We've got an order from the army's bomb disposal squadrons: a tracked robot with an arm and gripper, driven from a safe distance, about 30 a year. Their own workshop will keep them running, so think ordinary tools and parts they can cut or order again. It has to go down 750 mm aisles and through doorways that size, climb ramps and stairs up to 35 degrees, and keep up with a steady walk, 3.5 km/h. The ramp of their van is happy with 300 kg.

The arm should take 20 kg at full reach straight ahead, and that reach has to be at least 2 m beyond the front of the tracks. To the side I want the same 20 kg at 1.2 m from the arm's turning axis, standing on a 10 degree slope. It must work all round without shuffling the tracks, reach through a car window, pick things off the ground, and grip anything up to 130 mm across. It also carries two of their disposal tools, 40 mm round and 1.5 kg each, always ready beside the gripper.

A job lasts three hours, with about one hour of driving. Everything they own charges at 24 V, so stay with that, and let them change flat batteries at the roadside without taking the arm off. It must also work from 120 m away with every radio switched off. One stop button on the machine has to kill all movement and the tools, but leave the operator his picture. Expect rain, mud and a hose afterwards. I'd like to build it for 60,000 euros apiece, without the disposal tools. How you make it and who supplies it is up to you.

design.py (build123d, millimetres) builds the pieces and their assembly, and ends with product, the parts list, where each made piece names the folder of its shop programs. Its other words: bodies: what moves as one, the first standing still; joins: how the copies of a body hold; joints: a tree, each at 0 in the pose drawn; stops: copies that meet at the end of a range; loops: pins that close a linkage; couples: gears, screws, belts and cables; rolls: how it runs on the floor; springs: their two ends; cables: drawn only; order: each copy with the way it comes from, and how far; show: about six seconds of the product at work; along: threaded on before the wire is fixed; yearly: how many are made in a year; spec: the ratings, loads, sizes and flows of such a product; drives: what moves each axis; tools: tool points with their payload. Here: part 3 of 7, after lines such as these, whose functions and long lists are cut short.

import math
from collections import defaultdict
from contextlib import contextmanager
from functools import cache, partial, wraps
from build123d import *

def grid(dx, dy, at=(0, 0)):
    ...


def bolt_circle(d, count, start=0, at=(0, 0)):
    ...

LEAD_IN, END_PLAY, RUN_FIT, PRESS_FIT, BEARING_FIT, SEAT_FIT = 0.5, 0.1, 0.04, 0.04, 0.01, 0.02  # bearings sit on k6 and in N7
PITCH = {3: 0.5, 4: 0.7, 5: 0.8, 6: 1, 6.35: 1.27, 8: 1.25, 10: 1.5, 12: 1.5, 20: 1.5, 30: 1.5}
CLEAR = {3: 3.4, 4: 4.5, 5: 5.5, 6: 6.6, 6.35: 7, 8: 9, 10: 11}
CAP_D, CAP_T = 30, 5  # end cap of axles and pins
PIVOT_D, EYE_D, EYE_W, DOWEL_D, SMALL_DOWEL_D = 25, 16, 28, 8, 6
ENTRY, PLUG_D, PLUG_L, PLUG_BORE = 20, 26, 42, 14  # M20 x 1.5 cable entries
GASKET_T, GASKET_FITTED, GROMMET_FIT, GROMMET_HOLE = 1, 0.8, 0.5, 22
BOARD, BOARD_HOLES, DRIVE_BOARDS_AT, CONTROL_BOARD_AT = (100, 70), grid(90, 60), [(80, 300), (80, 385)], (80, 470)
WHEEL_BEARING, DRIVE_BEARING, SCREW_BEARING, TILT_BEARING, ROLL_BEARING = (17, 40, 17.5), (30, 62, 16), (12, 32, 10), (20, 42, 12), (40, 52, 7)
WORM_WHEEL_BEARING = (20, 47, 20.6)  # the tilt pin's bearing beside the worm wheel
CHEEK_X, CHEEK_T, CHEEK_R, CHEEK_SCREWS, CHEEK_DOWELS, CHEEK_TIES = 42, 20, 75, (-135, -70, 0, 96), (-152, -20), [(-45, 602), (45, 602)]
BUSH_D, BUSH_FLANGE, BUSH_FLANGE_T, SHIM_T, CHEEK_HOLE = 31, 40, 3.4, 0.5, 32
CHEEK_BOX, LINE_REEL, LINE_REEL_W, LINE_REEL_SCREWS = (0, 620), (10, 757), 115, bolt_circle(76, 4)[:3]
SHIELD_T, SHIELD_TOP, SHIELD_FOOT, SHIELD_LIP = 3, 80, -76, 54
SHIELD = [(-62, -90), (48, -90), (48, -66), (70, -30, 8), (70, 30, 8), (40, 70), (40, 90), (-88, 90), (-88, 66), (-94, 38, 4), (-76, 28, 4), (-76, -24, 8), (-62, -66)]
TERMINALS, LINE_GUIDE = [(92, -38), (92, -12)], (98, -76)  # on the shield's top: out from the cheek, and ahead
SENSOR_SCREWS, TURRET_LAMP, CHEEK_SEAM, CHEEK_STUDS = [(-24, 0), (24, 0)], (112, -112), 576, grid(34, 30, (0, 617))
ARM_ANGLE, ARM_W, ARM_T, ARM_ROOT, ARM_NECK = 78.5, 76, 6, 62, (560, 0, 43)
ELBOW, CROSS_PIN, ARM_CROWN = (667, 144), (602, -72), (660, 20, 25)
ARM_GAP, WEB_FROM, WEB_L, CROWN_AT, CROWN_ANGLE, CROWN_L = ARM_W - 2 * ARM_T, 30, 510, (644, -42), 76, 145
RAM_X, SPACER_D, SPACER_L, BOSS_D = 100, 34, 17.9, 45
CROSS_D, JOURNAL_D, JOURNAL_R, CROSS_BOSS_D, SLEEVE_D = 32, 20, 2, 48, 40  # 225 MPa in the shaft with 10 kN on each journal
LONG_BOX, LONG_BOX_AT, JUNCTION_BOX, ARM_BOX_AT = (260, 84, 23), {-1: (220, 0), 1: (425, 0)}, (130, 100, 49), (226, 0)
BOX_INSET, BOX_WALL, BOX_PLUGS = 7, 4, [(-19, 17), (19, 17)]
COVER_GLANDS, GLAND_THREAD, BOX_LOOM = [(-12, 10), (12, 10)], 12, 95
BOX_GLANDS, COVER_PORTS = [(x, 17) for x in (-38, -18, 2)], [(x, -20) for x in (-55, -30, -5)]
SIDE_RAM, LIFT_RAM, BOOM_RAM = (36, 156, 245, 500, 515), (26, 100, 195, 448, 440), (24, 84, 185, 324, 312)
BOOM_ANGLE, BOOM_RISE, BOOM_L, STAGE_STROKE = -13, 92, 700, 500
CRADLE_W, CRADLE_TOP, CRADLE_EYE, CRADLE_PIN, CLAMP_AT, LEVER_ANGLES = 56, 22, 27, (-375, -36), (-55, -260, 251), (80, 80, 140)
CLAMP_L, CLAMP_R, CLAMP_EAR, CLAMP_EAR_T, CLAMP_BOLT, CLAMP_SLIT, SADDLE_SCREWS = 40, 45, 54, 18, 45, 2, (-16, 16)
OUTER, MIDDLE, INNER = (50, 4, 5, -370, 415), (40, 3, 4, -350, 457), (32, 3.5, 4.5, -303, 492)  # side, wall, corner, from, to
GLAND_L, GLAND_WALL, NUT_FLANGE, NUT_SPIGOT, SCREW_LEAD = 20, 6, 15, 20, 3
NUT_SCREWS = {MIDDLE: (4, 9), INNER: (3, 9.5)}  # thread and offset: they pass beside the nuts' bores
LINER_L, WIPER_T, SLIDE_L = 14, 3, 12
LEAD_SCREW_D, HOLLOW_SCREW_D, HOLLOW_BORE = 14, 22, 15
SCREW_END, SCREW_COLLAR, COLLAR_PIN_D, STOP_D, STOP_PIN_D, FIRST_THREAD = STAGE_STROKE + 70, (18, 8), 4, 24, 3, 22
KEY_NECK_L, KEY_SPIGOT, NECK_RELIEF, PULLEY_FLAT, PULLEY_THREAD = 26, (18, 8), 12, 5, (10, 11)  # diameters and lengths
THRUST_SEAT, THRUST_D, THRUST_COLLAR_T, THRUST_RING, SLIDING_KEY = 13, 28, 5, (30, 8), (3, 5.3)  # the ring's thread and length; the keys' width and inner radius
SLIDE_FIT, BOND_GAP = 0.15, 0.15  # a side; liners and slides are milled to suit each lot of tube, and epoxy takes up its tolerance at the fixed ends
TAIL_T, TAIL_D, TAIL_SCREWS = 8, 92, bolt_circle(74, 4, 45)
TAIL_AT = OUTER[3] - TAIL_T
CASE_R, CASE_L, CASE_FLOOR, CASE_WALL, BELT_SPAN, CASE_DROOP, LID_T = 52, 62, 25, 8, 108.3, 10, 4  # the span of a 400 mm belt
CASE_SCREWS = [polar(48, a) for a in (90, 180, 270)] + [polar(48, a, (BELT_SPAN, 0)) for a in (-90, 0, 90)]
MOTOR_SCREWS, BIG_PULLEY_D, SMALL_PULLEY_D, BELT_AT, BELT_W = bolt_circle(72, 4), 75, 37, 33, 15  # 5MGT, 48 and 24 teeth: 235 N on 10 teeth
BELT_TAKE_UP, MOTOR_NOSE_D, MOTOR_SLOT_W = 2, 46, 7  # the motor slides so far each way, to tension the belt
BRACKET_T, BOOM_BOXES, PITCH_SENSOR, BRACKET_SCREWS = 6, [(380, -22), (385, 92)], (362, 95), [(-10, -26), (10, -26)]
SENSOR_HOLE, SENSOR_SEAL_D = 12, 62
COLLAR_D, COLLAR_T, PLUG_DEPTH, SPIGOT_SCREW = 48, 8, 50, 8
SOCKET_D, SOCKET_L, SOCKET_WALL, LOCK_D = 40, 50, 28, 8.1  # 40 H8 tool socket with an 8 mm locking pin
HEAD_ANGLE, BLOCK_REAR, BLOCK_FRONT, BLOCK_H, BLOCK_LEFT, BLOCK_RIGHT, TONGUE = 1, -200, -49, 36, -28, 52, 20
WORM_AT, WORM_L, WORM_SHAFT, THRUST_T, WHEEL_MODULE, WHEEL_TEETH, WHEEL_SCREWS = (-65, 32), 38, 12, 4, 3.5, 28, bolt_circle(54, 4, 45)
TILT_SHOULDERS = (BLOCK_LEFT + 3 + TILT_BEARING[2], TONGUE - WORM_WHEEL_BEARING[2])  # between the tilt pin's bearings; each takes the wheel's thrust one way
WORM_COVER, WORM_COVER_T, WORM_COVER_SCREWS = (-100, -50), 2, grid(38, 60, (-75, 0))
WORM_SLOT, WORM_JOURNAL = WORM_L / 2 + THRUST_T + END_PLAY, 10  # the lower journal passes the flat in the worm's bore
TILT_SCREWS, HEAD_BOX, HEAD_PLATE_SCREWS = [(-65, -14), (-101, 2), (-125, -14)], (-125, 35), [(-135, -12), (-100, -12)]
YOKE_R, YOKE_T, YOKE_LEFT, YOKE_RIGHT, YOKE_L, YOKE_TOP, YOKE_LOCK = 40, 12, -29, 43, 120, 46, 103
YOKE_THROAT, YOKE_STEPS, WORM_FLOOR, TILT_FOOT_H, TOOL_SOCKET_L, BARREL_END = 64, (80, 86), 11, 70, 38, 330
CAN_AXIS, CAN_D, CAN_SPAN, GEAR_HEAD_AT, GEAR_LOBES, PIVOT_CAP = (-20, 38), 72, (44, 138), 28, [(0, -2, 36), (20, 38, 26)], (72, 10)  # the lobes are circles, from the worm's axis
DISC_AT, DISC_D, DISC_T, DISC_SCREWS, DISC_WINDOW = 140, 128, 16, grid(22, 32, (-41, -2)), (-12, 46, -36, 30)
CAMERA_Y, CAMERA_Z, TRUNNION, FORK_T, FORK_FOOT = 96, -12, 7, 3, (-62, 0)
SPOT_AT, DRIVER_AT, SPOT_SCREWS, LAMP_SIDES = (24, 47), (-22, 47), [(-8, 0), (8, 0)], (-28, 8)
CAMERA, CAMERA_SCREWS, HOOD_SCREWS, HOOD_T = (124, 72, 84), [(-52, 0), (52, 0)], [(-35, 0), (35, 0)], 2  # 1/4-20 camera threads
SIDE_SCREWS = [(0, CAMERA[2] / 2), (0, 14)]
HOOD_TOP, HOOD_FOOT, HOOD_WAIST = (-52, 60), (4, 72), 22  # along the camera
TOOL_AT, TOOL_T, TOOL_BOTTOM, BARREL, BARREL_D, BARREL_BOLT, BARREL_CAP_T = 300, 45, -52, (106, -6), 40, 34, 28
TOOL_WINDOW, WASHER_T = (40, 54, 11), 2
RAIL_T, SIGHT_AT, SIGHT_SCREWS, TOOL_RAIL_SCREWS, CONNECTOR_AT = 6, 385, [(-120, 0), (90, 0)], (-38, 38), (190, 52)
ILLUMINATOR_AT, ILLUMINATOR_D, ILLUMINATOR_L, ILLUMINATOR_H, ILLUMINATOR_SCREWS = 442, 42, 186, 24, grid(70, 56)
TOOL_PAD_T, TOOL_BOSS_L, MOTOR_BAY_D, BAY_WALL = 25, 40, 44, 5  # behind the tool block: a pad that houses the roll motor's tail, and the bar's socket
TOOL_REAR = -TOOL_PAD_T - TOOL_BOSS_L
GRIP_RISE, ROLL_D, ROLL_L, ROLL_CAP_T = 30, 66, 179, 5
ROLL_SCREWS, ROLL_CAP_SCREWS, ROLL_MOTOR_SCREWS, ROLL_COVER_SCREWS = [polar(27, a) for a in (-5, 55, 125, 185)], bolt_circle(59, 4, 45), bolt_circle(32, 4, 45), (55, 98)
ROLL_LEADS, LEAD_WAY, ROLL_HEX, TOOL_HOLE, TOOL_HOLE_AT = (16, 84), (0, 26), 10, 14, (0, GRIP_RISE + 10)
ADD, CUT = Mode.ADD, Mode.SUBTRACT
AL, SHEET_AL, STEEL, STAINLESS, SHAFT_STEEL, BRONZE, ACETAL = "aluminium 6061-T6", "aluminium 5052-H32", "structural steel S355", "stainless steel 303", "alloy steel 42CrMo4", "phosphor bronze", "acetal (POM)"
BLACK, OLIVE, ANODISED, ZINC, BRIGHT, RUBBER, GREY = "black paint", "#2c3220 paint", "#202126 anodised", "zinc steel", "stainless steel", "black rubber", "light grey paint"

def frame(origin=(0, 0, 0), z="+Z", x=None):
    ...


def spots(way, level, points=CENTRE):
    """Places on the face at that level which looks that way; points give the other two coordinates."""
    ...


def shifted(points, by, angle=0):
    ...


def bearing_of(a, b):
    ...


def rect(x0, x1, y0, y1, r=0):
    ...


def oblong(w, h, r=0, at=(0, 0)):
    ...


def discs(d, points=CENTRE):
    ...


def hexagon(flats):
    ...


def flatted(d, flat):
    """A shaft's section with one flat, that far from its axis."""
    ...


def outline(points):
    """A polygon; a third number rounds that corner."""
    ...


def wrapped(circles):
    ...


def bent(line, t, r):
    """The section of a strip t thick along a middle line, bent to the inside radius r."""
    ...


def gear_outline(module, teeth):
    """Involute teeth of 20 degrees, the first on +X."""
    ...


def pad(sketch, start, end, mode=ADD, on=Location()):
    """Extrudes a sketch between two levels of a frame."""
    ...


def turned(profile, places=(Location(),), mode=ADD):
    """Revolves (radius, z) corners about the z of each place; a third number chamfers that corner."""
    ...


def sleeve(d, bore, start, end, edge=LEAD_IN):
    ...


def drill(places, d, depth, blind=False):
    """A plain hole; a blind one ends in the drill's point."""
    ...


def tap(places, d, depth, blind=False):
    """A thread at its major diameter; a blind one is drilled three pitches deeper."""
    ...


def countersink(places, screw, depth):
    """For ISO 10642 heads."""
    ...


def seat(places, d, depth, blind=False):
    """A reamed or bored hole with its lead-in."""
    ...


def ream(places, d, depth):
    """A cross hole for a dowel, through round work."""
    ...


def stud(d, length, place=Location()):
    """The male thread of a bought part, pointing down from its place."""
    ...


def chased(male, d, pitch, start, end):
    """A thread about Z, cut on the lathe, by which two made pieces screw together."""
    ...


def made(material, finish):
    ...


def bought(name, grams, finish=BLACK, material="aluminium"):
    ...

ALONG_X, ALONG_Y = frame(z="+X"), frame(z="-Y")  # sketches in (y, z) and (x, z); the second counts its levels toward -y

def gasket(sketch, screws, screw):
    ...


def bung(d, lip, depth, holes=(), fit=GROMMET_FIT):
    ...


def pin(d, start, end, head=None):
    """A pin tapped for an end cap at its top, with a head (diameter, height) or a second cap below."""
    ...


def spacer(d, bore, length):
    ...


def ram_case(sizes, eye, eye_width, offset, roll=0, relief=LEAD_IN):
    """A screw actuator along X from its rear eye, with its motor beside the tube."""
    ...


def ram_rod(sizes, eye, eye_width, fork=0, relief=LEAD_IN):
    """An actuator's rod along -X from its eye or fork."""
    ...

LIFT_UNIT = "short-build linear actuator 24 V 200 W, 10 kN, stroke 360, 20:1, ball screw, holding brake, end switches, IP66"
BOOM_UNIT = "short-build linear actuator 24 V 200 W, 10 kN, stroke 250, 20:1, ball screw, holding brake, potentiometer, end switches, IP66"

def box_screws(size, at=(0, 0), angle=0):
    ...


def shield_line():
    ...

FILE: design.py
@made(SHEET_AL, BLACK)
def make_line_shield():
    """Folded round the line reel; its X is up, its Y out from the cheek and its Z ahead."""
    face, side = LINE_REEL_W + SHIELD_T, frame(z="+Y", x="+Z")
    with BuildPart() as p:
        pad(bent(shield_line(), SHIELD_T, 1.5 * SHIELD_T), -100, 100)
        pad(outline(SHIELD) - discs(30), 0, face + 1, Mode.INTERSECT, side)
        drill([side * s for s in spots("+Z", face, LINE_REEL_SCREWS)], CLEAR[6], SHIELD_T)
        tap(spots("+X", SHIELD_TOP + SHIELD_T / 2, [*TERMINALS, LINE_GUIDE]), 3, SHIELD_T)
    return p.part


@bought("insulated spring binding post, 4 mm, with M3 stud", 14, "black plastic", "plastic")
def make_binding_post():
    with BuildPart() as p:
        turned([(0, 0), (8, 0), (8, 6, 1), (4, 6), (4, 12), (7.5, 12, 1), (7.5, 26, 2), (0, 26)])
        stud(3, 6)
    return p.part


@bought("pigtail line guide 60 high, M3 stud, stainless", 18, "blackened steel", "stainless steel")
def make_line_guide():
    with BuildPart() as p:
        turned([(0, 0), (7, 0), (7, 5, 1), (2.5, 5), (2.5, 41), (0, 41)])
        pad(discs(22, [(0, 49)]) - discs(13, [(0, 49)]), -3, 3, on=ALONG_Y)
        stud(3, 6)
    return p.part


def box_room(size):
    x, y, mitre = size[0] / 2 - BOX_WALL - 2, size[1] / 2 - BOX_WALL, 13
    half = [(x - mitre, -y, 9), (x, mitre - y, 9), (x, y - mitre, 9), (x - mitre, y, 9)]
    return outline(half + [(-a, -b, r) for a, b, r in half])


def box_cover(size, entries, thread):
    """A box that is screwed down by its open side, with cable entries in its +X end."""
    pad(oblong(*size[:2], BOX_INSET), 0, size[2])
    pad(box_room(size), 0, size[2] - BOX_WALL, CUT)
    drill(spots("-Z", 0, box_screws(size)), CLEAR[4], size[2])
    tap(spots("+X", size[0] / 2, entries), thread, BOX_WALL + 2)


def box_seal(size):
    return gasket(oblong(*size[:2], BOX_INSET) - box_room(size), box_screws(size), 4)


@made(AL, ANODISED)
def make_junction_box():
    with BuildPart() as p:
        box_cover(JUNCTION_BOX, BOX_PLUGS, ENTRY)
        tap(spots("+Y", JUNCTION_BOX[1] / 2, BOX_GLANDS), GLAND_THREAD, BOX_WALL + 2)
        tap(spots("+Z", JUNCTION_BOX[2], BOARD_HOLES), 3, BOX_WALL)
    return p.part


@made(AL, ANODISED)
def make_splice_box():
    with BuildPart() as p:
        box_cover(JUNCTION_BOX, BOX_PLUGS, ENTRY)
    return p.part


@made("rubber EPDM", RUBBER)
def make_junction_seal():
    return box_seal(JUNCTION_BOX)


@made(AL, ANODISED)
def make_loom_cover():
    with BuildPart() as p:
        box_cover(LONG_BOX, COVER_GLANDS, GLAND_THREAD)
        tap(spots("+Z", LONG_BOX[2], COVER_PORTS), GLAND_THREAD, BOX_WALL)
    return p.part


@bought("cable gland M12 x 1.5, nickel-plated brass, IP68", 14, "blackened steel", "brass")
def make_cable_gland():
    with BuildPart() as p:
        pad(hexagon(15), 0, 4)
        turned([(0, 4), (6, 4), (6, 8), (7.5, 8), (7.5, 19, 2), (0, 19)])
        stud(GLAND_THREAD, 6)
        pad(discs(8.2), -6, 19, CUT)
    return p.part


@bought("blanking plug M12 x 1.5 with O-ring, nickel-plated brass, IP68", 7, "nickel", "brass")
def make_blanking_plug():
    with BuildPart() as p:
        pad(hexagon(15), 0, 3)
        stud(GLAND_THREAD, 5)
    return p.part


@made("rubber EPDM", RUBBER)
def make_loom_seal():
    return box_seal(LONG_BOX)


# ---------------------------------------------------------------- lower arm
def arm_side(hand):
    box, face = LONG_BOX_AT[hand], partial(spots, "+Z", ARM_T)
    with BuildPart() as p:
        pad(wrapped([(0, 0, ARM_ROOT), ARM_NECK]) + wrapped([ARM_NECK, (*CROSS_PIN, 32), ARM_CROWN, (*ELBOW, 28)]), 0, ARM_T)
        seat(face([(0, 0), ELBOW]), PIVOT_D, ARM_T)
        seat(face([CROSS_PIN]), CROSS_D, ARM_T)
        drill(face([(box[0] - BOX_LOOM, 0)] + [ARM_BOX_AT] * (hand > 0)), GROMMET_HOLE, ARM_T)
        tap(face(box_screws(LONG_BOX, box) + box_screws(JUNCTION_BOX, ARM_BOX_AT) * (hand > 0)), 4, ARM_T)
    return p.part


@made(SHEET_AL, BLACK)
def make_left_arm_side():
    return arm_side(-1)


@made(SHEET_AL, BLACK)
def make_right_arm_side():
    return arm_side(1)


def arm_strip(length):
    with BuildPart() as p:
        pad(rect(0, length, -ARM_GAP / 2, ARM_GAP / 2), 0, ARM_T)
    return p.part


@made(SHEET_AL, BLACK)
def make_arm_web():
    return arm_strip(WEB_L)


@made(SHEET_AL, BLACK)
def make_arm_crown():
    return arm_strip(CROWN_L)


@made(AL, BLACK)
def make_arm_boss():
    with BuildPart() as p:
        pad(discs(BOSS_D), -ARM_GAP / 2, ARM_GAP / 2)
        countersink(spots("-X", -BOSS_D / 2), 8, BOSS_D / 2 - 8)
        seat(spots("+Z", ARM_GAP / 2), PIVOT_D, ARM_GAP)
    return p.part


@made(AL, BLACK)
def make_cross_boss():
    with BuildPart() as p:
        pad(discs(CROSS_BOSS_D), 0, SPACER_L)
        tap(spots("-Y", -CROSS_BOSS_D / 2, [(0, SPACER_L / 2)]), 8, 12)
        seat(spots("+Z", SPACER_L), CROSS_D, SPACER_L)
    return p.part


@made(SHAFT_STEEL, "blackened steel")
def make_cross_shaft():
    shoulder, end, r, small = RAM_X - EYE_W / 2 - END_PLAY, RAM_X + EYE_W / 2 + END_PLAY, (CROSS_D - RUN_FIT) / 2, (JOURNAL_D - RUN_FIT) / 2
    with BuildPart() as p:
        turned([(0, -end), (small, -end, LEAD_IN), (small, -shoulder), (r, -shoulder, LEAD_IN), (r, shoulder, LEAD_IN), (small, shoulder), (small, end, LEAD_IN), (0, end)])
        fillet(p.edges().filter_by(GeomType.CIRCLE).filter_by(lambda e: math.isclose(e.radius, small)).sort_by(Axis.Z)[1:3], JOURNAL_R)
        tap(spots("+Z", end) + spots("-Z", -end), 6, 13, blind=True)
    return p.part


@made(AL, ANODISED)
def make_eye_spacer():
    return spacer(SPACER_D, PIVOT_D + 0.2, SPACER_L)


@made(AL, ANODISED)
def make_shaft_sleeve():
    return spacer(SLEEVE_D, CROSS_D + 0.2, RAM_X - (EYE_W + ARM_W) / 2 - END_PLAY)


@bought(LIFT_UNIT, 5000)
def make_lift_actuator():
    return ram_case(LIFT_RAM, PIVOT_D, 2 * (CHEEK_X - SPACER_L - END_PLAY), 100, roll=90)


@bought(LIFT_UNIT, 1200, "chrome", "stainless steel")
def make_lift_rod():
    return ram_rod(LIFT_RAM, CROSS_D, EYE_W)


@bought(BOOM_UNIT, 3600)
def make_boom_actuator():
    return ram_case(BOOM_RAM, JOURNAL_D, EYE_W, 84, relief=JOURNAL_R)


@bought(BOOM_UNIT, 800, "chrome", "stainless steel")
def make_boom_rod():
    return ram_rod(BOOM_RAM, JOURNAL_D, EYE_W, relief=JOURNAL_R)


# ---------------------------------------------------------------- boom
SADDLE_HOLES = [(x, z) for x in CLAMP_AT[:2] for z in SADDLE_SCREWS]
KEYWAY_AT, JOURNAL_END, PULLEY_END = MIDDLE[3] + THRUST_SEAT - TAIL_AT, -2 * SCREW_BEARING[2] - 2, -BELT_AT - BELT_W - 1  # along the lead screw
SCREW_JOURNAL, SCREW_SHOULDER = SCREW_BEARING[0] + BEARING_FIT, SCREW_COLLAR[1] + LEAD_IN  # the lead screw's tail, which carries collar, bearings and pulley
PULLEY_NUT_AT = BELT_AT + BELT_W + 5  # the pulley's boss keeps the nut off the thread's run-out
COLLAR_AT = THRUST_SEAT + THRUST_T  # from the middle tube's tail
RING_AT, STOP_COLLAR_AT = COLLAR_AT + THRUST_COLLAR_T + END_PLAY, INNER[3] - MIDDLE[3] + NUT_SPIGOT + STAGE_STROKE + END_PLAY
EXTEND_UNIT = "planetary geared motor 24 V 220 W, 4:1, 750 rpm, holding brake, absolute multi-turn encoder, end switches, IP66"


@made(AL, BLACK)
def make_cradle():
    x, y = CRADLE_PIN
    with BuildPart() as p:
        pad(outline([(24, -CRADLE_TOP, 21), (24, CRADLE_TOP, 21), (x + 20, CRADLE_TOP, 30), (x - CRADLE_EYE, y + 14, 20), (x - CRADLE_EYE, y - CRADLE_EYE, 24), (x + 16, y - CRADLE_EYE, 20), (x + 60, -CRADLE_TOP, 40)]), -CRADLE_W / 2, CRADLE_W / 2)
        pad(wrapped([(CLAMP_AT[1] + 45, 0, 11), (CLAMP_AT[0] - 45, 0, 11)]), -CRADLE_W / 2, CRADLE_W / 2, CUT)
        seat(spots("+Z", CRADLE_W / 2), BUSH_D, CRADLE_W)
        seat(spots("+Z", CRADLE_W / 2, [CRADLE_PIN]), CROSS_D, CRADLE_W)
        drill(spots("+Y", CRADLE_TOP, SADDLE_HOLES), CLEAR[8], 2 * CRADLE_TOP)
        tap(spots("-Y", y - CRADLE_EYE, [(x, 0)]), 8, 14)
    return p.part


def clamp_vee():
    """The outer tube on edge, with a relief at its corners."""
    reach = OUTER[0] / math.sqrt(2)
    return outline(bolt_circle(2 * reach, 4)) + discs(13, [(0, s * (reach - 5)) for s in (-1, 1)])


@made(AL, ANODISED)
def make_clamp_saddle():
    foot, top = CRADLE_TOP - BOOM_RISE, -CLAMP_SLIT / 2
    with BuildPart() as p:
        half = [(CRADLE_W / 2, foot, 0), (CRADLE_W / 2, -54, 12), (CLAMP_EAR, -36, 6), (CLAMP_EAR, top, 0)]
        pad(outline(half + [(-x, y, r) for x, y, r in half[::-1]]) - clamp_vee(), -CLAMP_L / 2, CLAMP_L / 2)
        tap(spots("+Y", top, [(s * CLAMP_BOLT, 0) for s in (-1, 1)]), 8, 18, blind=True)
        tap(spots("-Y", foot, [(x, 0) for x in SADDLE_SCREWS]), 8, 19, blind=True)
        tap(spots("+X", CLAMP_EAR, [(y, z) for z, y in BRACKET_SCREWS]), 6, 12, blind=True)
    return p.part


@made(AL, ANODISED)
def make_clamp_cap():
    with BuildPart() as p:
        half = [(CLAMP_EAR, CLAMP_SLIT / 2, 0), (CLAMP_EAR, CLAMP_EAR_T, 1), (34, CLAMP_EAR_T, 7), (20, CLAMP_R, 30)]
        pad(outline(half + [(-x, y, r) for x, y, r in half[::-1]]) - clamp_vee(), -CLAMP_L / 2, CLAMP_L / 2)
        drill(spots("+Y", CLAMP_EAR_T, [(s * CLAMP_BOLT, 0) for s in (-1, 1)]), CLEAR[8], CLAMP_EAR_T - CLAMP_SLIT / 2)
    return p.part


@bought("adjustable clamping lever M8 x 32", 80, material="zinc")
def make_clamp_lever():
    with BuildPart() as p:
        turned([(0, 0), (7, 0), (7, 7), (10, 9), (10, 31, 3), (0, 31)])
        turned([(0, 0), (7, 0), (5, 60), (7, 68), (7, 80, 3), (0, 80)], [Pos(0, 0, 21) * Rot(0, 76, 0)])
        stud(8, 32)
    return p.part


def square(tube, more=0):
    return oblong(tube[0] + 2 * more, tube[0] + 2 * more, tube[2] + more)


def tube_plug_section(tube, gap=BOND_GAP):
    side = tube[0] - 2 * (tube[1] + gap)
    return oblong(side, side, 2.5)


def flats(reach, level, aside=0):
    """A place on each of a square's four faces."""
    return [Rot(0, 0, a) * frame((reach, aside, level), "+X") for a in range(0, 360, 90)]


def nut_screws(tube):
    """The places and the thread of the screws that hold a nut in a tube's tail."""
    screw, aside = NUT_SCREWS[tube]
    return flats(tube[0] / 2, tube[3] + NUT_SPIGOT / 2, aside), screw


def boom_tube(tube):
    pad(square(tube) - square(tube, -tube[1]), tube[3], tube[4])


@made(STEEL, BLACK)
def make_outer_tube():
    with BuildPart() as p:
        boom_tube(OUTER)
        drill(flats(OUTER[0] / 2, OUTER[4] - GLAND_L / 2), 4.2, OUTER[1])
    return p.part


@made(SHAFT_STEEL, "blackened steel")
def make_middle_tube():
    with BuildPart() as p:
        boom_tube(MIDDLE)
        drill(flats(MIDDLE[0] / 2, MIDDLE[4] - GLAND_L / 2), 4.2, MIDDLE[1])
        countersink(*nut_screws(MIDDLE), MIDDLE[1])
    return p.part


@made(SHAFT_STEEL, "blackened steel")
def make_inner_tube():
    with BuildPart() as p:
        boom_tube(INNER)
        countersink(*nut_screws(INNER), INNER[1])
        drill(flats(INNER[0] / 2, INNER[4] - SPIGOT_SCREW), CLEAR[5], INNER[1])
    return p.part


def boom_guide(tube, runner):
    """Bonded over a tube's mouth, where it holds a liner and a wiper; the tips of its screws stand in holes of the tube."""
    with BuildPart() as p:
        pad(square(tube, GLAND_WALL), -GLAND_L, GLAND_L)
        pad(square(tube, BOND_GAP), -GLAND_L, LINER_L, CUT)
        pad(square(runner, WIPER_T), LINER_L, LINER_L + WIPER_T, CUT)
        pad(square(runner, 1), LINER_L, GLAND_L, CUT)
        tap(flats(tube[0] / 2 + GLAND_WALL, -GLAND_L / 2), 4, GLAND_WALL)
    return p.part


def square_ring(outside, inside, length):
    with BuildPart() as p:
        pad(outside - inside, 0, length)
    return p.part


@made(AL, BLACK)
def make_outer_guide():
    return boom_guide(OUTER, MIDDLE)


@made(AL, BLACK)
def make_middle_guide():
    return boom_guide(MIDDLE, INNER)


@made(ACETAL, "black plastic")
def make_outer_liner():
    return square_ring(square(OUTER, BOND_GAP - RUN_FIT), square(MIDDLE, SLIDE_FIT), LINER_L)


@made(ACETAL, "black plastic")
def make_middle_liner():
    return square_ring(square(MIDDLE, BOND_GAP - RUN_FIT), square(INNER, SLIDE_FIT), LINER_L)


@made("felt", "dark grey felt")
def make_outer_wiper():
    return square_ring(square(MIDDLE, WIPER_T), square(MIDDLE), WIPER_T)


@made("felt", "dark grey felt")
def make_middle_wiper():
    return square_ring(square(INNER, WIPER_T), square(INNER), WIPER_T)


@made(ACETAL, "black plastic")
def make_middle_slide():  # on the middle tube's tail; it runs in the outer tube
    return square_ring(tube_plug_section(OUTER, SLIDE_FIT), tube_plug_section(MIDDLE, BOND_GAP - RUN_FIT), SLIDE_L)


@made(ACETAL, "black plastic")
def make_inner_slide():
    return square_ring(tube_plug_section(MIDDLE, SLIDE_FIT), tube_plug_section(INNER, BOND_GAP - RUN_FIT), SLIDE_L)


@made(STEEL, BLACK)
def make_tail_flange():
    with BuildPart() as p:
        pad(discs(TAIL_D) - discs(23), 0, TAIL_T)
        tap(spots("+Z", TAIL_T, TAIL_SCREWS), 6, TAIL_T)
    return p.part


def keyed_bore():
    width, floor = SLIDING_KEY
    return discs(LEAD_SCREW_D + 0.1) - (oblong(width, 2 * LEAD_SCREW_D) - oblong(2 * width, 2 * floor))

@made("steel C45", "steel")
def make_lead_screw():  # two keyways along its thread turn the hollow screw
    (width, floor), (thread, length), r = SLIDING_KEY, PULLEY_THREAD, LEAD_SCREW_D / 2
    tail, journal = PULLEY_END - length, SCREW_JOURNAL / 2
    with BuildPart() as p:
        turned([(0, tail), (thread / 2, tail, 1), (thread / 2, PULLEY_END), (journal, PULLEY_END, LEAD_IN), (journal, SCREW_SHOULDER), (r, SCREW_SHOULDER), (r, SCREW_END, 1), (0, SCREW_END)])
        pad(rect(PULLEY_FLAT, 2 * r, -r, r), PULLEY_END, JOURNAL_END, CUT)
        for s in (-1, 1):
            pad(wrapped([(0, z, (width + 0.1) / 2) for z in (KEYWAY_AT, SCREW_END + width)]), s * (floor - 0.1), s * 2 * r, CUT, ALONG_Y)
        ream(spots("-X", -journal, [(0, SCREW_COLLAR[1] / 2)]), COLLAR_PIN_D, SCREW_JOURNAL)
        chased(True, thread, PITCH[thread], tail, PULLEY_END)
        chased(True, LEAD_SCREW_D, SCREW_LEAD, SCREW_SHOULDER, SCREW_END)
    return p.part


def pinned_collar(d, bore, length, pin_d):
    with BuildPart() as p:
        sleeve(d, bore, 0, length)
        ream(spots("-X", -d / 2, [(0, length / 2)]), pin_d, d)
    return p.part


@made("steel C45", "steel")
def make_screw_collar():  # takes the lead screw's thrust to its bearings
    d, length = SCREW_COLLAR
    return pinned_collar(d, SCREW_BEARING[0] + RUN_FIT, length, COLLAR_PIN_D)


def stage_nut(tube, bore, end):
    """Bonded and screwed into a tube's tail, with a slide between its flange and the tube."""
    screw, aside = NUT_SCREWS[tube]
    pad(square(tube), -NUT_FLANGE, -SLIDE_L)
    pad(tube_plug_section(tube), -SLIDE_L, end)
    pad(discs(bore), -NUT_FLANGE, end, CUT)
    tap(flats(tube[0] / 2 - tube[1] - BOND_GAP, NUT_SPIGOT / 2, aside), screw, 9 - tube[1], blind=True)


@made(BRONZE, "bronze")
def make_first_nut():  # holds the key collar between a needle bearing and a threaded ring
    thread, length = THRUST_RING
    end = RING_AT + length
    with BuildPart() as p:
        stage_nut(MIDDLE, LEAD_SCREW_D, end)
        pad(discs(thread - PITCH[thread]), THRUST_SEAT, end, CUT)
        pad(discs(thread), RING_AT - 2 * PITCH[thread], end, CUT)
        pad(discs(LEAD_SCREW_D + 1), FIRST_THREAD - NUT_FLANGE, end, CUT)
        chased(False, LEAD_SCREW_D, SCREW_LEAD, -NUT_FLANGE, FIRST_THREAD - NUT_FLANGE)
        chased(False, thread, PITCH[thread], RING_AT - 2 * PITCH[thread], end)
    return p.part


@bought("needle thrust bearing AXK 1528 with two AS washers, 15 x 28 x 4", 10, "steel", "steel")
def make_collar_bearing():
    return spacer(THRUST_D, 15, THRUST_T)


@made(BRONZE, "bronze")
def make_thrust_ring():  # takes the second stage's pull
    thread, length = THRUST_RING
    with BuildPart() as p:
        sleeve(thread, HOLLOW_SCREW_D + 0.1, 0, length)
        drill(spots("+Z", length, bolt_circle(25.3, 2)), 1.5, 3, blind=True)  # for a pin spanner
        chased(True, thread, PITCH[thread], 0, length)
    return p.part


@made("steel C45", "steel")
def make_key_collar():  # brazed onto the hollow screw's tail; the two keys in its bore slide along the lead screw
    r, socket, floor = HOLLOW_SCREW_D / 2, KEY_SPIGOT[0] / 2, KEY_NECK_L - KEY_SPIGOT[1] - LEAD_IN
    with BuildPart() as p:
        turned([(0, 0), (THRUST_D / 2, 0, LEAD_IN), (THRUST_D / 2, THRUST_COLLAR_T, LEAD_IN), (r, THRUST_COLLAR_T), (r, KEY_NECK_L, LEAD_IN), (socket, KEY_NECK_L, LEAD_IN), (socket, floor), (0, floor)])
        pad(keyed_bore(), 0, floor, CUT)
    return p.part


@made("steel C45", "steel")
def make_hollow_screw():  # threaded on a drawn tube 22 x 3.5
    spigot, r, bore = (KEY_SPIGOT[0] - 0.1) / 2, HOLLOW_SCREW_D / 2, HOLLOW_BORE / 2
    tail, stop = KEY_NECK_L - KEY_SPIGOT[1], STOP_COLLAR_AT - COLLAR_AT
    with BuildPart() as p:
        turned([(bore, tail), (spigot, tail, LEAD_IN), (spigot, KEY_NECK_L), (r, KEY_NECK_L, LEAD_IN), (r, stop, LEAD_IN), (spigot, stop), (spigot, stop + COLLAR_T, LEAD_IN), (bore, stop + COLLAR_T)])
        ream(spots("-X", -spigot, [(0, stop + COLLAR_T / 2)]), STOP_PIN_D, 2 * spigot)
        chased(True, HOLLOW_SCREW_D, SCREW_LEAD, KEY_NECK_L, stop)
    return p.part


@made(BRONZE, "bronze")
def make_stop_collar():  # pinned on after the second nut, it ends the stroke of both stages
    return pinned_collar(STOP_D, KEY_SPIGOT[0], COLLAR_T, STOP_PIN_D)


@made(BRONZE, "bronze")
def make_second_nut():
    with BuildPart() as p:
        stage_nut(INNER, HOLLOW_SCREW_D, NUT_SPIGOT)
        pad(discs(HOLLOW_SCREW_D + 0.5), -NUT_FLANGE, NECK_RELIEF - NUT_FLANGE, CUT)
        chased(False, HOLLOW_SCREW_D, SCREW_LEAD, NECK_RELIEF - NUT_FLANGE, NUT_SPIGOT)
    return p.part


def case_outline(r):
    return wrapped([(0, 0, r), (BELT_SPAN, 0, r)])


def motor_slots():
    """Width and middle of the slots for the motor's nose and its screws."""
    return [(MOTOR_NOSE_D, (BELT_SPAN, 0))] + [(MOTOR_SLOT_W, at) for at in shifted(MOTOR_SCREWS, (BELT_SPAN, 0))]


@made(AL, BLACK)
def make_belt_case():
    with BuildPart() as p:
        pad(case_outline(CASE_R), 0, CASE_L)
        pad(case_outline(CASE_R - CASE_WALL), CASE_FLOOR, CASE_L, CUT)
        for width, (x, y) in motor_slots():
            pad(wrapped([(x + s * BELT_TAKE_UP, y, width / 2) for s in (-1, 1)]), 0, CASE_FLOOR, CUT)
        drill(spots("-Z", 0), 23, CASE_FLOOR)
        seat(spots("-Z", 0), SCREW_BEARING[1] - SEAT_FIT, 2 * SCREW_BEARING[2], blind=True)
        drill(spots("-Z", 0, TAIL_SCREWS), CLEAR[6], CASE_FLOOR)
        tap(spots("+Z", CASE_L, CASE_SCREWS), 4, 10, blind=True)
    return p.part


@made("rubber EPDM", RUBBER)
def make_belt_case_seal():
    return gasket(case_outline(CASE_R) - case_outline(CASE_R - CASE_WALL), CASE_SCREWS, 4)


@made(AL, BLACK)
def make_belt_lid():
    with BuildPart() as p:
        pad(case_outline(CASE_R), 0, LID_T)
        drill(spots("+Z", LID_T, CASE_SCREWS), CLEAR[4], LID_T)
    return p.part


@bought(EXTEND_UNIT, 3200, "#20242c paint")
def make_extend_motor():
    nose = MOTOR_NOSE_D / 2 - END_PLAY
    with BuildPart() as p:
        turned([(0, -5), (nose, -5, LEAD_IN), (nose, 0), (30, 0), (30, 20), (52, 20, 1), (52, 40, 1), (49, 40), (49, 232), (50, 232), (50, 243, 2), (0, 243)])
        pad(discs(18, MOTOR_SCREWS), 0, 20)
        pad(discs(16), 243, 262)
        for a in range(30, 360, 60):
            pad(discs(8, [(0, 52), (0, 222)]), 47, 52, on=Rot(0, 0, a) * ALONG_X)
        pad(discs(10.1), -5, 20, CUT)
        tap(spots("-Z", 0, MOTOR_SCREWS), 6, 18)
    return p.part


@bought(EXTEND_UNIT, 40, "steel", "steel")
def make_extend_shaft():
    with BuildPart() as p:
        pad(discs(10), -20, 19.9)
        pad(flatted(10, 4), -BELT_AT - BELT_W - 2, -20)
    return p.part


def pulley(d, hub_d, hub_from, bore):
    """Its teeth are drawn as a cylinder over their tips."""
    a, b, r = BELT_AT - 0.5, BELT_AT + BELT_W + 0.5, d / 2
    turned([(0, hub_from), (hub_d / 2, hub_from), (hub_d / 2, a - 1.5), (r + 3, a - 1.5), (r + 3, a), (r, a), (r, b), (r + 3, b), (r + 3, b + 1.5), (0, b + 1.5)])
    pad(flatted(bore + 0.02, bore / 2 - 0.99), 18, b + 1.5, CUT)


@bought("timing pulley 5MGT, 48 teeth, D bore 12", 220, "aluminium")
def make_screw_pulley():
    with BuildPart() as p:
        pulley(BIG_PULLEY_D, 16.5, 2 * SCREW_BEARING[2], 12)
        pad(discs(12.02), 0, 2 * SCREW_BEARING[2] + 3, CUT)
        pad(discs(22) - discs(12.02), BELT_AT + BELT_W, PULLEY_NUT_AT)
    return p.part


@bought("timing pulley 5MGT, 24 teeth, D bore 10", 60, "aluminium")
def make_motor_pulley():
    with BuildPart() as p:
        pulley(SMALL_PULLEY_D, 22, 20, 10)
        tap(spots("+X", 11, [(0, 26)]), 4, 7.5)
    return p.part


@bought("timing belt GT3 400-5MGT-15", 24, RUBBER, "rubber")
def make_timing_belt():
    with BuildPart() as p:
        loop = lambda g: wrapped([(0, 0, BIG_PULLEY_D / 2 + g), (BELT_SPAN, 0, SMALL_PULLEY_D / 2 + g)])
        pad(loop(2.5) - loop(0), BELT_AT, BELT_AT + BELT_W)
    return p.part


@made(AL, BLACK)
def make_box_bracket():
    face = partial(spots, "+Z", BRACKET_T)
    with BuildPart() as p:
        pad(outline([(230, -42, 5), (300, -42, 10), (312, -76, 5), (454, -76, 8), (454, 146, 8), (312, 146, 8), (300, 20, 20), (230, -8, 5)]), 0, BRACKET_T)
        drill(face(shifted(BRACKET_SCREWS, (CLAMP_AT[2], 0))), CLEAR[6], BRACKET_T)
        drill(face([PITCH_SENSOR]), SENSOR_HOLE, BRACKET_T)
        tap(face([q for at in BOOM_BOXES for q in box_screws(JUNCTION_BOX, at)] + shifted(SENSOR_SCREWS, PITCH_SENSOR)), 4, BRACKET_T)
    return p.part


@bought("absolute inclination sensor 5 V for the boom's pitch, IP67", 260)
def make_pitch_sensor():
    with BuildPart() as p:
        turned([(0, 0), (44, 0), (44, 25, 3), (8, 25), (8, 28, 1), (0, 28)])
        drill(spots("+Z", 25, SENSOR_SCREWS), CLEAR[4], 25)
    return p.part


@made("rubber EPDM", RUBBER)
def make_sensor_seal():
    return gasket(discs(SENSOR_SEAL_D) - discs(2 * SENSOR_HOLE), SENSOR_SCREWS, 4)


@bought("split cable grommet for a 12 mm hole, EPDM", 1, RUBBER, "rubber EPDM")
def make_sensor_grommet():
    return bung(SENSOR_HOLE, 16, BRACKET_T, [(2.5, (0, 0))])


@made("aluminium 7075-T6", "aluminium")
def make_head_spigot():
    r, end = (SOCKET_D - RUN_FIT) / 2, COLLAR_T + SOCKET_L - 1
    with BuildPart() as p:
        turned([(0, 0), (COLLAR_D / 2, 0), (COLLAR_D / 2, COLLAR_T), (r, COLLAR_T), (r, end, 1), (0, end)])
        pad(tube_plug_section(INNER), -PLUG_DEPTH, 0)
        tap(flats(INNER[0] / 2 - INNER[1] - BOND_GAP, -SPIGOT_SCREW), 5, 7.5, blind=True)
        drill([Rot(0, 0, -45) * frame((SOCKET_D / 2, 0, COLLAR_T + SOCKET_L / 2), "+X")], LOCK_D, SOCKET_D)
    return p.part


@bought("ring-head locking pin 8 x 55 with M8 tip, stainless", 36, BRIGHT, "stainless steel")
def make_locking_pin():
    with BuildPart() as p:
        turned([(0, -46), (4, -46), (4, 0), (8, 0), (8, 8, 1), (0, 8)])
        stud(8, 9, Pos(0, 0, -46))
        with Locations(frame((0, 0, 18), "+Y")):
            Torus(12, 2)
    return p.part


def lock_hole(x):
    """Crosses a tool socket: plain on the right, tapped on the left."""
    drill(spots("+Z", SOCKET_WALL, [(x, 0)]), LOCK_D, SOCKET_WALL)
    tap(spots("-Z", -SOCKET_WALL, [(x, 0)]), 8, 12)


# ---------------------------------------------------------------- head
TILT_UNIT = "geared motor 24 V 120 W, 50:1, 60 rpm, spring-applied brake, multi-turn potentiometer, IP66"
WORM_SET = "worm reducer set, centres 65, module 3.5, 28:1: hardened and ground worm, aluminium bronze wheel"


@made(AL, ANODISED)
def make_head_block():
    h, (left, right) = BLOCK_H, TILT_SHOULDERS
    with BuildPart() as p:
        pad(outline([(BLOCK_REAR, -h, 3), (BLOCK_FRONT, -h), (29, -27, 26), (29, 27, 26), (BLOCK_FRONT, h), (BLOCK_REAR, h, 3)]), BLOCK_LEFT, BLOCK_RIGHT)
        pad(rect(BLOCK_FRONT, h, -h, h), TONGUE, BLOCK_RIGHT, CUT)
        pad(rect(BLOCK_REAR, -100, -h, h), SOCKET_WALL, BLOCK_RIGHT, CUT)
        pad(rect(WORM_AT[0] - 21, BLOCK_FRONT + 12, -WORM_SLOT, WORM_SLOT, 7), WORM_FLOOR, BLOCK_RIGHT, CUT)
        seat(spots("+Z", TONGUE), WORM_WHEEL_BEARING[1] - SEAT_FIT, TONGUE - right, blind=True)
        seat(spots("-Z", BLOCK_LEFT), TILT_BEARING[1] - SEAT_FIT, left - BLOCK_LEFT, blind=True)
        drill(spots("+Z", right), 37, right - left)
        seat(spots("-X", BLOCK_REAR), SOCKET_D, SOCKET_L, blind=True)
        seat(spots("+Y", h, [WORM_AT]), 16, 2 * h)
        lock_hole(BLOCK_REAR + SOCKET_L / 2)
        tap(spots("+Y", h, TILT_SCREWS), 6, 13, blind=True)
        tap(spots("-Z", BLOCK_LEFT, HEAD_PLATE_SCREWS), 6, 13, blind=True)
        tap(spots("+Z", BLOCK_RIGHT, WORM_COVER_SCREWS), 4, 7.5, blind=True)
    return p.part


@made(AL, ANODISED)
def make_worm_cover():  # keeps the grease in the worm's pocket
    with BuildPart() as p:
        pad(rect(*WORM_COVER, -BLOCK_H, BLOCK_H, 2), 0, WORM_COVER_T)
        drill(spots("+Z", WORM_COVER_T, WORM_COVER_SCREWS), CLEAR[4], WORM_COVER_T)
    return p.part


@made(AL, BLACK)
def make_head_plate():
    face = partial(spots, "+Z", BRACKET_T)
    with BuildPart() as p:
        pad(oblong(JUNCTION_BOX[1], JUNCTION_BOX[0], BOX_INSET, HEAD_BOX), 0, BRACKET_T)
        drill(face(HEAD_PLATE_SCREWS), CLEAR[6], BRACKET_T)
        tap(face(box_screws(JUNCTION_BOX, HEAD_BOX, 90)), 4, BRACKET_T)
    return p.part


@bought(TILT_UNIT, 1000, "#a3a084 paint")
def make_tilt_motor():
    (nose, tail), r = CAN_SPAN, CAN_D / 2
    with BuildPart() as p:
        turned([(0, nose), (r, nose), (r, tail, 5), (12, tail), (12, tail + 5, 1), (0, tail + 5)], spots("-X", 0, [CAN_AXIS]))
    return p.part


@bought(TILT_UNIT, 900, "aluminium")
def make_tilt_gear_head():
    """Die-cast: a chamber for each stage, the motor's flange, and ribs and three pillars down to the head block."""
    feet, top, r = [(x - WORM_AT[0], WORM_AT[1] - z) for x, z in TILT_SCREWS], TILT_FOOT_H, CAN_D / 2 + 1
    with BuildPart() as p:
        pad(wrapped([(0, 0, 14), (*feet[0], 9), (*feet[2], 9)]), 0, 6)
        pad(discs(26), 0, GEAR_HEAD_AT + 1)
        for k, (x, y, lobe) in enumerate(GEAR_LOBES):
            low, high = GEAR_HEAD_AT + 6 * k, top - 2 + 4 * k
            turned([(0, low), (lobe, low, 3), (lobe, high - 10), (lobe + 2, high - 10), (lobe + 2, high - 5), (lobe - 2, high - 5), (lobe - 2, high, 2), (12, high), (12, high + 4, 1), (0, high + 4)], [Pos(x, y)])
        turned([(0, 15), (28, 15), (28, 28), (r, 28, 2), (r, CAN_SPAN[0]), (0, CAN_SPAN[0])], spots("-X", 0, [CAN_AXIS]))
        pad(discs(15, feet), 0, top)
        pad(discs(12, [(-16, -37), (14, -37), (36, 16), (45, 48)]), 18, top - 4)  # bosses of the cover's screws
        for a in (-150, -105, -60):
            pad(outline([(10, 2), (20, 2), (33, 20), (33, GEAR_HEAD_AT + 4), (10, GEAR_HEAD_AT + 4)]), -2, 2, on=Rot(0, 0, a) * ALONG_Y)
        pad(discs(12, feet), top, top + 10, CUT)
        pad(discs(WORM_SHAFT + 0.1), 0, 30, CUT)
        drill(spots("+Z", top, feet), CLEAR[6], top)
    return p.part


@bought(TILT_UNIT, 85, "steel", "steel")
def make_tilt_motor_shaft():
    with BuildPart() as p:
        pad(discs(WORM_SHAFT - RUN_FIT), WORM_L / 2 - BLOCK_H, 29.9)
        pad(flatted(WORM_SHAFT - RUN_FIT, WORM_JOURNAL / 2), -WORM_L / 2 - THRUST_T - BLOCK_H, WORM_L / 2 - BLOCK_H)
        sleeve(WORM_JOURNAL - RUN_FIT, 0, -2 * BLOCK_H, -BLOCK_H)
    return p.part


@bought("sintered bronze bush 12 x 16 x 12", 7, "bronze", "bronze")
def make_worm_bush():
    return spacer(16 + PRESS_FIT, WORM_SHAFT, 12)


@bought("sintered bronze bush 10 x 16 x 12", 10, "bronze", "bronze")
def make_worm_foot_bush():
    return spacer(16 + PRESS_FIT, WORM_JOURNAL, 12)


@bought("needle thrust bearing AXK 1226 with two AS washers, 12 x 26 x 4", 9, "steel", "steel")
def make_worm_thrust_bearing():
    return spacer(26, WORM_SHAFT + 0.05, THRUST_T)


@bought(WORM_SET, 190, "steel", "steel")
def make_worm():  # drawn at its root diameter
    with BuildPart() as p:
        sleeve(-2 * WORM_AT[0] - WHEEL_MODULE * (WHEEL_TEETH + 2.5), 0, -WORM_L / 2, WORM_L / 2)
        pad(flatted(WORM_SHAFT, 5.02), -WORM_L / 2, WORM_L / 2, CUT)
    return p.part


@bought(WORM_SET, 1250, "bronze", "bronze")
def make_worm_wheel():
    with BuildPart() as p:
        pad(gear_outline(WHEEL_MODULE, WHEEL_TEETH), TONGUE + 2, YOKE_RIGHT)
        pad(discs(26), TONGUE, TONGUE + 2)
        pad(discs(TILT_BEARING[0] + 0.05), TONGUE, YOKE_RIGHT, CUT)
        tap(spots("+Z", YOKE_RIGHT, WHEEL_SCREWS), 8, 16)
    return p.part


@made(STAINLESS, BRIGHT)
def make_tilt_pin():
    return pin(TILT_BEARING[0] + BEARING_FIT, YOKE_LEFT - YOKE_T, YOKE_RIGHT + YOKE_T, (CAP_D, 4))


@made(AL, "aluminium")
def make_pivot_cap():
    """Holds the tilt pin and covers the worm wheel's screws; its rim shields its own."""
    r, rim = PIVOT_CAP[0] / 2, PIVOT_CAP[1]
    with BuildPart() as p:
        turned([(0, 0), (r, 0, LEAD_IN), (r, rim, 1.5), (r - 7, rim, 1), (r - 7, CAP_T), (0, CAP_T)])
        countersink(spots("+Z", CAP_T), 6, CAP_T)
    return p.part


@made(AL, "aluminium")
def make_bearing_spacer():  # faced to the length of the head block's shoulder
    return spacer(26, TILT_BEARING[0] + 0.2, TILT_SHOULDERS[1] - TILT_SHOULDERS[0])


@made(AL, "aluminium")
def make_yoke_spacer():
    return spacer(26, TILT_BEARING[0] + 0.2, TILT_SHOULDERS[0] - TILT_BEARING[2] - YOKE_LEFT)


@made(AL, ANODISED)
def make_yoke():
    r, left, right = YOKE_R, YOKE_LEFT - YOKE_T, YOKE_RIGHT + YOKE_T
    with BuildPart() as p:
        pad(outline([(-r, -r, r), (YOKE_L, -r, 8), (YOKE_L, YOKE_TOP, 3), (56, YOKE_TOP, 10), (36, r, 15), (-r, r, r)]), left, right)
        pad(rect(-2 * r, YOKE_THROAT, YOKE_LEFT, YOKE_RIGHT, 11), -YOKE_TOP, r, CUT, ALONG_Y)
        pad(rect(YOKE_STEPS[1], YOKE_L, -r, YOKE_TOP), SOCKET_WALL, right, CUT)
        pad(rect(YOKE_STEPS[0], YOKE_L, -r, YOKE_TOP), left, -SOCKET_WALL, CUT)
        seat(spots("+Z", right), TILT_BEARING[0] + 0.05, right - left)
        countersink(spots("+Z", right, WHEEL_SCREWS), 8, YOKE_T)
        seat(spots("+X", YOKE_L), SOCKET_D, SOCKET_L, blind=True)
        lock_hole(YOKE_LOCK)
        tap(spots("+Y", YOKE_TOP, shifted(DISC_SCREWS, (DISC_AT, 0))), 6, 13, blind=True)
    return p.part


@made("aluminium 7075-T6", ANODISED)
def make_tool_bar():
    with BuildPart() as p:
        sleeve(SOCKET_D - RUN_FIT, 0, YOKE_L - SOCKET_L, TOOL_AT + TOOL_REAR + TOOL_SOCKET_L, 1)
        drill(spots("+X", SOCKET_D / 2, [(0, YOKE_LOCK)]), LOCK_D, SOCKET_D)
        tap(spots("-Y", -SOCKET_D / 2, [(0, TOOL_AT + TOOL_REAR + TOOL_SOCKET_L / 2)]), 8, SOCKET_D)
    return p.part


@made(AL, ANODISED)
def make_tool_block():
    (x, y), mid = BARREL, TOOL_T / 2
    edge = x - CLAMP_SLIT / 2
    with BuildPart() as p:
        half = [(edge, TOOL_BOTTOM, 2), (edge, 40, 2), (38, 40, 11), (26, GRIP_RISE + 36, 20)]
        pad(outline(half + [(-a, b, r) for a, b, r in half[::-1]]) - discs(BARREL_D, [(-x, y), (x, y)]), 0, TOOL_T)
        for s in (-1, 1):
            pad(oblong(*TOOL_WINDOW, (s * x / 2, 0)), 0, TOOL_T, CUT)
        pad(outline([(-33, -SOCKET_WALL, 20), (33, -SOCKET_WALL, 20), (33, GRIP_RISE + 33, 32), (-33, GRIP_RISE + 33, 32)]), -TOOL_PAD_T, 0)
        pad(oblong(2 * SOCKET_WALL, 2 * SOCKET_WALL, 19), TOOL_REAR, -TOOL_PAD_T)
        pad(wrapped([(0, GRIP_RISE, MOTOR_BAY_D / 2), (0, GRIP_RISE + 18, 11)]), BAY_WALL - TOOL_PAD_T, TOOL_T, CUT)  # its lobe passes the slip ring's lead
        seat(spots("-Z", TOOL_REAR), SOCKET_D, TOOL_SOCKET_L, blind=True)
        for way, level in (("+Z", TOOL_T), ("-Z", -TOOL_PAD_T)):  # drilled from both sides
            drill(spots(way, level, shifted(ROLL_SCREWS, (0, GRIP_RISE))), CLEAR[5], (TOOL_T + TOOL_PAD_T) / 2 + 1)
        drill(spots("-Z", -TOOL_PAD_T, [TOOL_HOLE_AT]), TOOL_HOLE, BAY_WALL)
        countersink(spots("-Y", -SOCKET_WALL, [(0, TOOL_REAR + TOOL_SOCKET_L / 2)]), 8, SOCKET_WALL - SOCKET_D / 2 + 2)
        tap(spots("-Y", TOOL_BOTTOM, [(a, mid) for a in TOOL_RAIL_SCREWS]), 6, 13, blind=True)
        for way, s in (("+X", 1), ("-X", -1)):
            tap(spots(way, s * edge, [(y - BARREL_BOLT, mid), (y + BARREL_BOLT, mid)]), 8, 19, blind=True)
    return p.part


@made(AL, ANODISED)
def make_barrel_cap():
    with BuildPart() as p:
        pad(outline([(CLAMP_SLIT / 2, -46), (BARREL_CAP_T, -46, 4), (BARREL_CAP_T, 46, 4), (CLAMP_SLIT / 2, 46)]) - discs(BARREL_D), 0, TOOL_T)
        drill(spots("+X", BARREL_CAP_T, [(s * BARREL_BOLT, TOOL_T / 2) for s in (-1, 1)]), CLEAR[8], BARREL_CAP_T - CLAMP_SLIT / 2)
    return p.part


@bought("socket cap screw M8 x 45 with captive large washer, ISO 10644, stainless", 28, BRIGHT, "stainless steel")
def make_barrel_screw():
    with BuildPart() as p:
        turned([(0, 0), (12, 0), (12, WASHER_T), (CAP_HEADS[8] / 2, WASHER_T), (CAP_HEADS[8] / 2, WASHER_T + 8, 0.8), (0, WASHER_T + 8)])
        pad(hexagon(6), WASHER_T + 4, WASHER_T + 8, CUT)
        stud(8, 45 - WASHER_T)
    return p.part


@bought("ordnance disposal water-jet tool, 40 mm body, sealed unit", 1500, BRIGHT, "stainless steel")
def make_tool_barrel():
    r = BARREL_D / 2
    with BuildPart() as p:
        turned([(0, -80), (10, -80, 1), (10, -55), (r + 2, -55, 3), (r + 2, -12, 1), (r, -12), (r, 195), (r + 4, 195, 1), (r + 4, 228, 1), (r, 228), (r, 280), (r + 2, 280), (r + 2, BARREL_END, 2), (14, BARREL_END), (14, BARREL_END + 20, 1), (0, BARREL_END + 20)])
        pad(discs(BARREL_D + 2), 270, 279)  # a band clip behind the muzzle sleeve, and its screw
        pad(discs(8, [(r + 3, 274.5)]), -13, 13, on=ALONG_Y)
    return p.part


@bought("push-on stand-off gauge for a 40 mm tool, with a 5 mm close-wound spring that bends aside", 15, "white plastic", "plastic")
def make_standoff_gauge():  # the O-ring by which it grips is left out, and its spring is drawn as a rod
    with BuildPart() as p:
        pad(discs(40) - discs(28), 0, 12)
        pad(discs(5, [(17, 0)]), 4, 98)
    return p.part


@made(AL, BLACK)
def make_tool_rail():
    face = partial(spots, "+Z", RAIL_T)
    with BuildPart() as p:
        pad(outline([(165, -25, 8), (290, -25, 8), (300, -50, 8), (345, -50, 8), (355, -34, 8), (500, -34, 8), (500, 34, 8), (365, 34, 8), (345, 64, 8), (165, 64, 8)]), 0, RAIL_T)
        drill(face([(TOOL_AT + TOOL_T / 2, y) for y in TOOL_RAIL_SCREWS]), CLEAR[6], RAIL_T)
        drill(face(shifted(SIGHT_SCREWS, (SIGHT_AT, 0))), CLEAR[6.35], RAIL_T)
        drill(face(shifted(SPOT_SCREWS, CONNECTOR_AT)), CLEAR[5], RAIL_T)
        tap(face(shifted(ILLUMINATOR_SCREWS, (ILLUMINATOR_AT, 0))), 4, RAIL_T)
    return p.part

@bought("sighting camera with laser rangefinder 12 V 4 W, IP67, 1/4-20 mounts", 850)
def make_sighting_camera():
    with BuildPart() as p:
        pad(rect(-27, 27, 0, 50, 4), -142, 110, on=ALONG_X)
        pad(outline([(-215, 0), (-142, 0), (-142, 46), (-215, 30, 6)]), -23, 23, on=ALONG_Y)
        pad(rect(-29, 29, 0, 53, 3), 110, 142, on=ALONG_X)
        pad(rect(35, 90, 12, 38, 2), -28, 28, on=ALONG_Y)
        pad(discs(4, grid(236, 36, (-16, 25))), -28, 28, on=ALONG_Y)
        pad(discs(4, grid(20, 40, (126, 26.5))), -30, 30, on=ALONG_Y)
        pad(rect(-24, 24, 5, 48, 3), 132, 142, CUT, ALONG_X)
        pad(discs(20, [(-11, 26), (11, 26)]), 132, 137, on=ALONG_X)
        tap(spots("-Z", 0, SIGHT_SCREWS), 6.35, 9)
    return p.part


@bought("aiming laser with white-light illuminator 12 V 3 W, on a bridge mount, IP67", 420)
def make_illuminator():
    r, end = ILLUMINATOR_D / 2, ILLUMINATOR_L / 2
    with BuildPart() as p:
        turned([(0, -end), (r, -end, 3), (r, end - 45), (r + 2, end - 43), (r + 2, end, 3), (r - 4, end), (r - 4, end - 5), (0, end - 5)], spots("+X", 0, [(0, ILLUMINATOR_H)]))
        pad(rect(5 - end, 46, -18, 18, 4), 0, ILLUMINATOR_H)
        for a, b in zip(ILLUMINATOR_SCREWS[::2], ILLUMINATOR_SCREWS[1::2]):
            pad(wrapped([(*a, 6), (*b, 6)]), 0, 5)
        pad(rect(-end, 50, -7, 7), 0, 8, CUT)
        drill(spots("+Z", 5, ILLUMINATOR_SCREWS), CLEAR[4], 5)
    return p.part


@bought("keyed in-line circular connector with boots and saddle, IP67", 210, "#34362c paint")
def make_line_connector():
    with BuildPart() as p:
        turned([(0, -130), (8, -130, 2), (12, -60), (16, -55), (16, -22), (19, -22, 1), (19, 8, 1), (16, 8), (16, 50), (12, 55), (9, 90), (0, 90)], spots("+X", 0, [(0, 30)]))
        pad(oblong(30, 16, 3), 0, 20)
        tap(spots("-Z", 0, SPOT_SCREWS), 5, 9)
    return p.part


@made(AL, ANODISED)
def make_camera_ring():
    """Drawn from below: its Y is the head's Z. It overhangs the yoke."""
    with BuildPart() as p:
        pad(discs(DISC_D) - rect(*DISC_WINDOW, 22), 0, DISC_T)
        drill(spots("+Z", DISC_T, DISC_SCREWS), CLEAR[6], DISC_T)
        countersink(spots("+Z", DISC_T, shifted(SPOT_SCREWS, SPOT_AT) + shifted(SPOT_SCREWS, DRIVER_AT)), 5, DISC_T)
    return p.part


def box_section(width, height, wall, length):
    pad(oblong(width, height, wall + 1) - oblong(width - 2 * wall, height - 2 * wall, 1), -length / 2, length / 2)


def fork_line():
    x, floor, top = CAMERA[1] / 2 + TRUNNION + FORK_T / 2, YOKE_TOP + DISC_T + FORK_T / 2 - CAMERA_Y, CAMERA[2] / 2 + 16
    return [(-x, top), (-x, floor), (x, floor), (x, top)]


@made(SHEET_AL, BLACK)
def make_camera_bracket():
    """An open fork, which holds the camera by its side pivots."""
    (_, top), (_, floor), (x, _), _ = fork_line()
    (heel, toe), side, face = FORK_FOOT, frame(z="-X", x="+Z"), x + FORK_T / 2
    leg = outline([(heel, floor - 5), (toe, floor - 5), (toe, floor + 10), (14, 4, 10), (14, top, 12), (-16, top, 12), (heel, floor + 10)])
    with BuildPart() as p:
        pad(bent(fork_line(), FORK_T, 1.5 * FORK_T), heel - 1, -heel)
        pad(leg - outline([(-46, floor + 16, 3), (-10, floor + 16, 3), (-18, 28, 3)]), -face - 1, face + 1, Mode.INTERSECT, side)
        drill([side * s for s in spots("+Z", face, SIDE_SCREWS) + spots("-Z", -face, SIDE_SCREWS)], CLEAR[5], FORK_T)
        drill(spots("+Y", floor + FORK_T / 2, [(CAMERA_Z - z, u) for u, z in DISC_SCREWS]), CLEAR[6], FORK_T)
    return p.part


@bought("colour zoom camera 12 V 5 W in a sealed housing, IP67, 1/4-20 mounts", 950)
def make_camera():
    length, width, height = CAMERA
    nose, lens = length / 2 + 52, (0, height / 2)
    with BuildPart() as p:
        pad(rect(-width / 2, width / 2, 0, height, 12), -length / 2, length / 2, on=ALONG_X)
        pad(oblong(66, 68, 10, lens), length / 2, nose, on=ALONG_X)
        pad(oblong(48, 52, 20, lens), nose - 10, nose, CUT, ALONG_X)
        pad(discs(38, [lens]), nose - 10, nose - 6, on=ALONG_X)
        pad(discs(6, grid(52, 54, lens)), nose, nose + 2, on=ALONG_X)
        for x in (-36, 36):  # the seams of its end caps
            pad(oblong(width + 2, height + 2, at=lens) - oblong(width - 1.2, height - 1.2, 11.4, lens), x - 0.5, x + 0.5, CUT, ALONG_X)
        for boss, proud in ((discs(36, [lens]), 5), (wrapped([(*at, 8) for at in SIDE_SCREWS]), TRUNNION)):  # side pivots, each with a tab that sets the angle
            pad(boss, -width / 2 - proud, width / 2 + proud, on=ALONG_Y)
        turned([(0, 0), (13, 0), (13, 22, 1), (9, 22), (7, 45), (0, 45)], spots("-X", -length / 2, [lens]))
        tap(spots("-Z", 0, CAMERA_SCREWS), 6.35, 10)
        tap(spots("+Z", height, HOOD_SCREWS), 4, 8)
        tap(spots("+Y", width / 2 + TRUNNION, SIDE_SCREWS) + spots("-Y", -width / 2 - TRUNNION, SIDE_SCREWS), 5, 9)
    return p.part


def hood_line():
    top = CAMERA[2] + HOOD_T / 2
    return [(-89, -30), (-89, top - 30), (-42, top), (38, top)]


@made(SHEET_AL, BLACK)
def make_camera_hood():
    """A roof over the camera, a facet that narrows toward the lamp, and an upright cheek beside it."""
    foot, knee, eave, _ = hood_line()
    (rear, front), slope, length = HOOD_TOP, bearing_of(knee, eave), math.dist(knee, eave)
    side = [(HOOD_FOOT[0], foot[1]), (HOOD_FOOT[1], foot[1]), (front, knee[1] - 6), (front, eave[1] + 5), (rear, eave[1] + 5), (rear, knee[1]), (HOOD_WAIST, knee[1]), (HOOD_WAIST, knee[1] - 6)]
    with BuildPart() as p:
        pad(bent(hood_line(), HOOD_T, 1.5 * HOOD_T), rear, HOOD_FOOT[1])
        pad(outline(side), -100, 100, Mode.INTERSECT, frame(z="-X", x="+Z"))
        pad(outline([(-5, HOOD_WAIST), (-5, rear), (length - 6, rear), (6, HOOD_WAIST)]), -2 * HOOD_T, 2 * HOOD_T, CUT, Pos(knee) * Rot(0, 0, slope) * ALONG_Y)
        drill(spots("+Y", CAMERA[2] + HOOD_T, [(0, z) for z, _ in HOOD_SCREWS]), CLEAR[4], HOOD_T)
    return p.part


@bought("LED spot lamp 6 W, IP67", 280)
def make_spot_lamp():
    (a, b), glass = LAMP_SIDES, (sum(LAMP_SIDES) / 2, 56)
    with BuildPart() as p:
        pad(outline([(-14, 0), (47, 0, 2), (36, 86, 4), (2, 86, 4)]), -b, -a, on=ALONG_Y)
        pad(oblong(b - a - 2, 48, 4, glass), 30, 47, on=ALONG_X)
        turned([(0, 0), (15, 0), (6, -10), (0, -10)], spots("+X", 47, [glass]), CUT)
        pad(discs(4, grid(26, 40, glass)), 47, 48.5, on=ALONG_X)
        tap(spots("-Z", 0, SPOT_SCREWS), 5, 12)
    return p.part
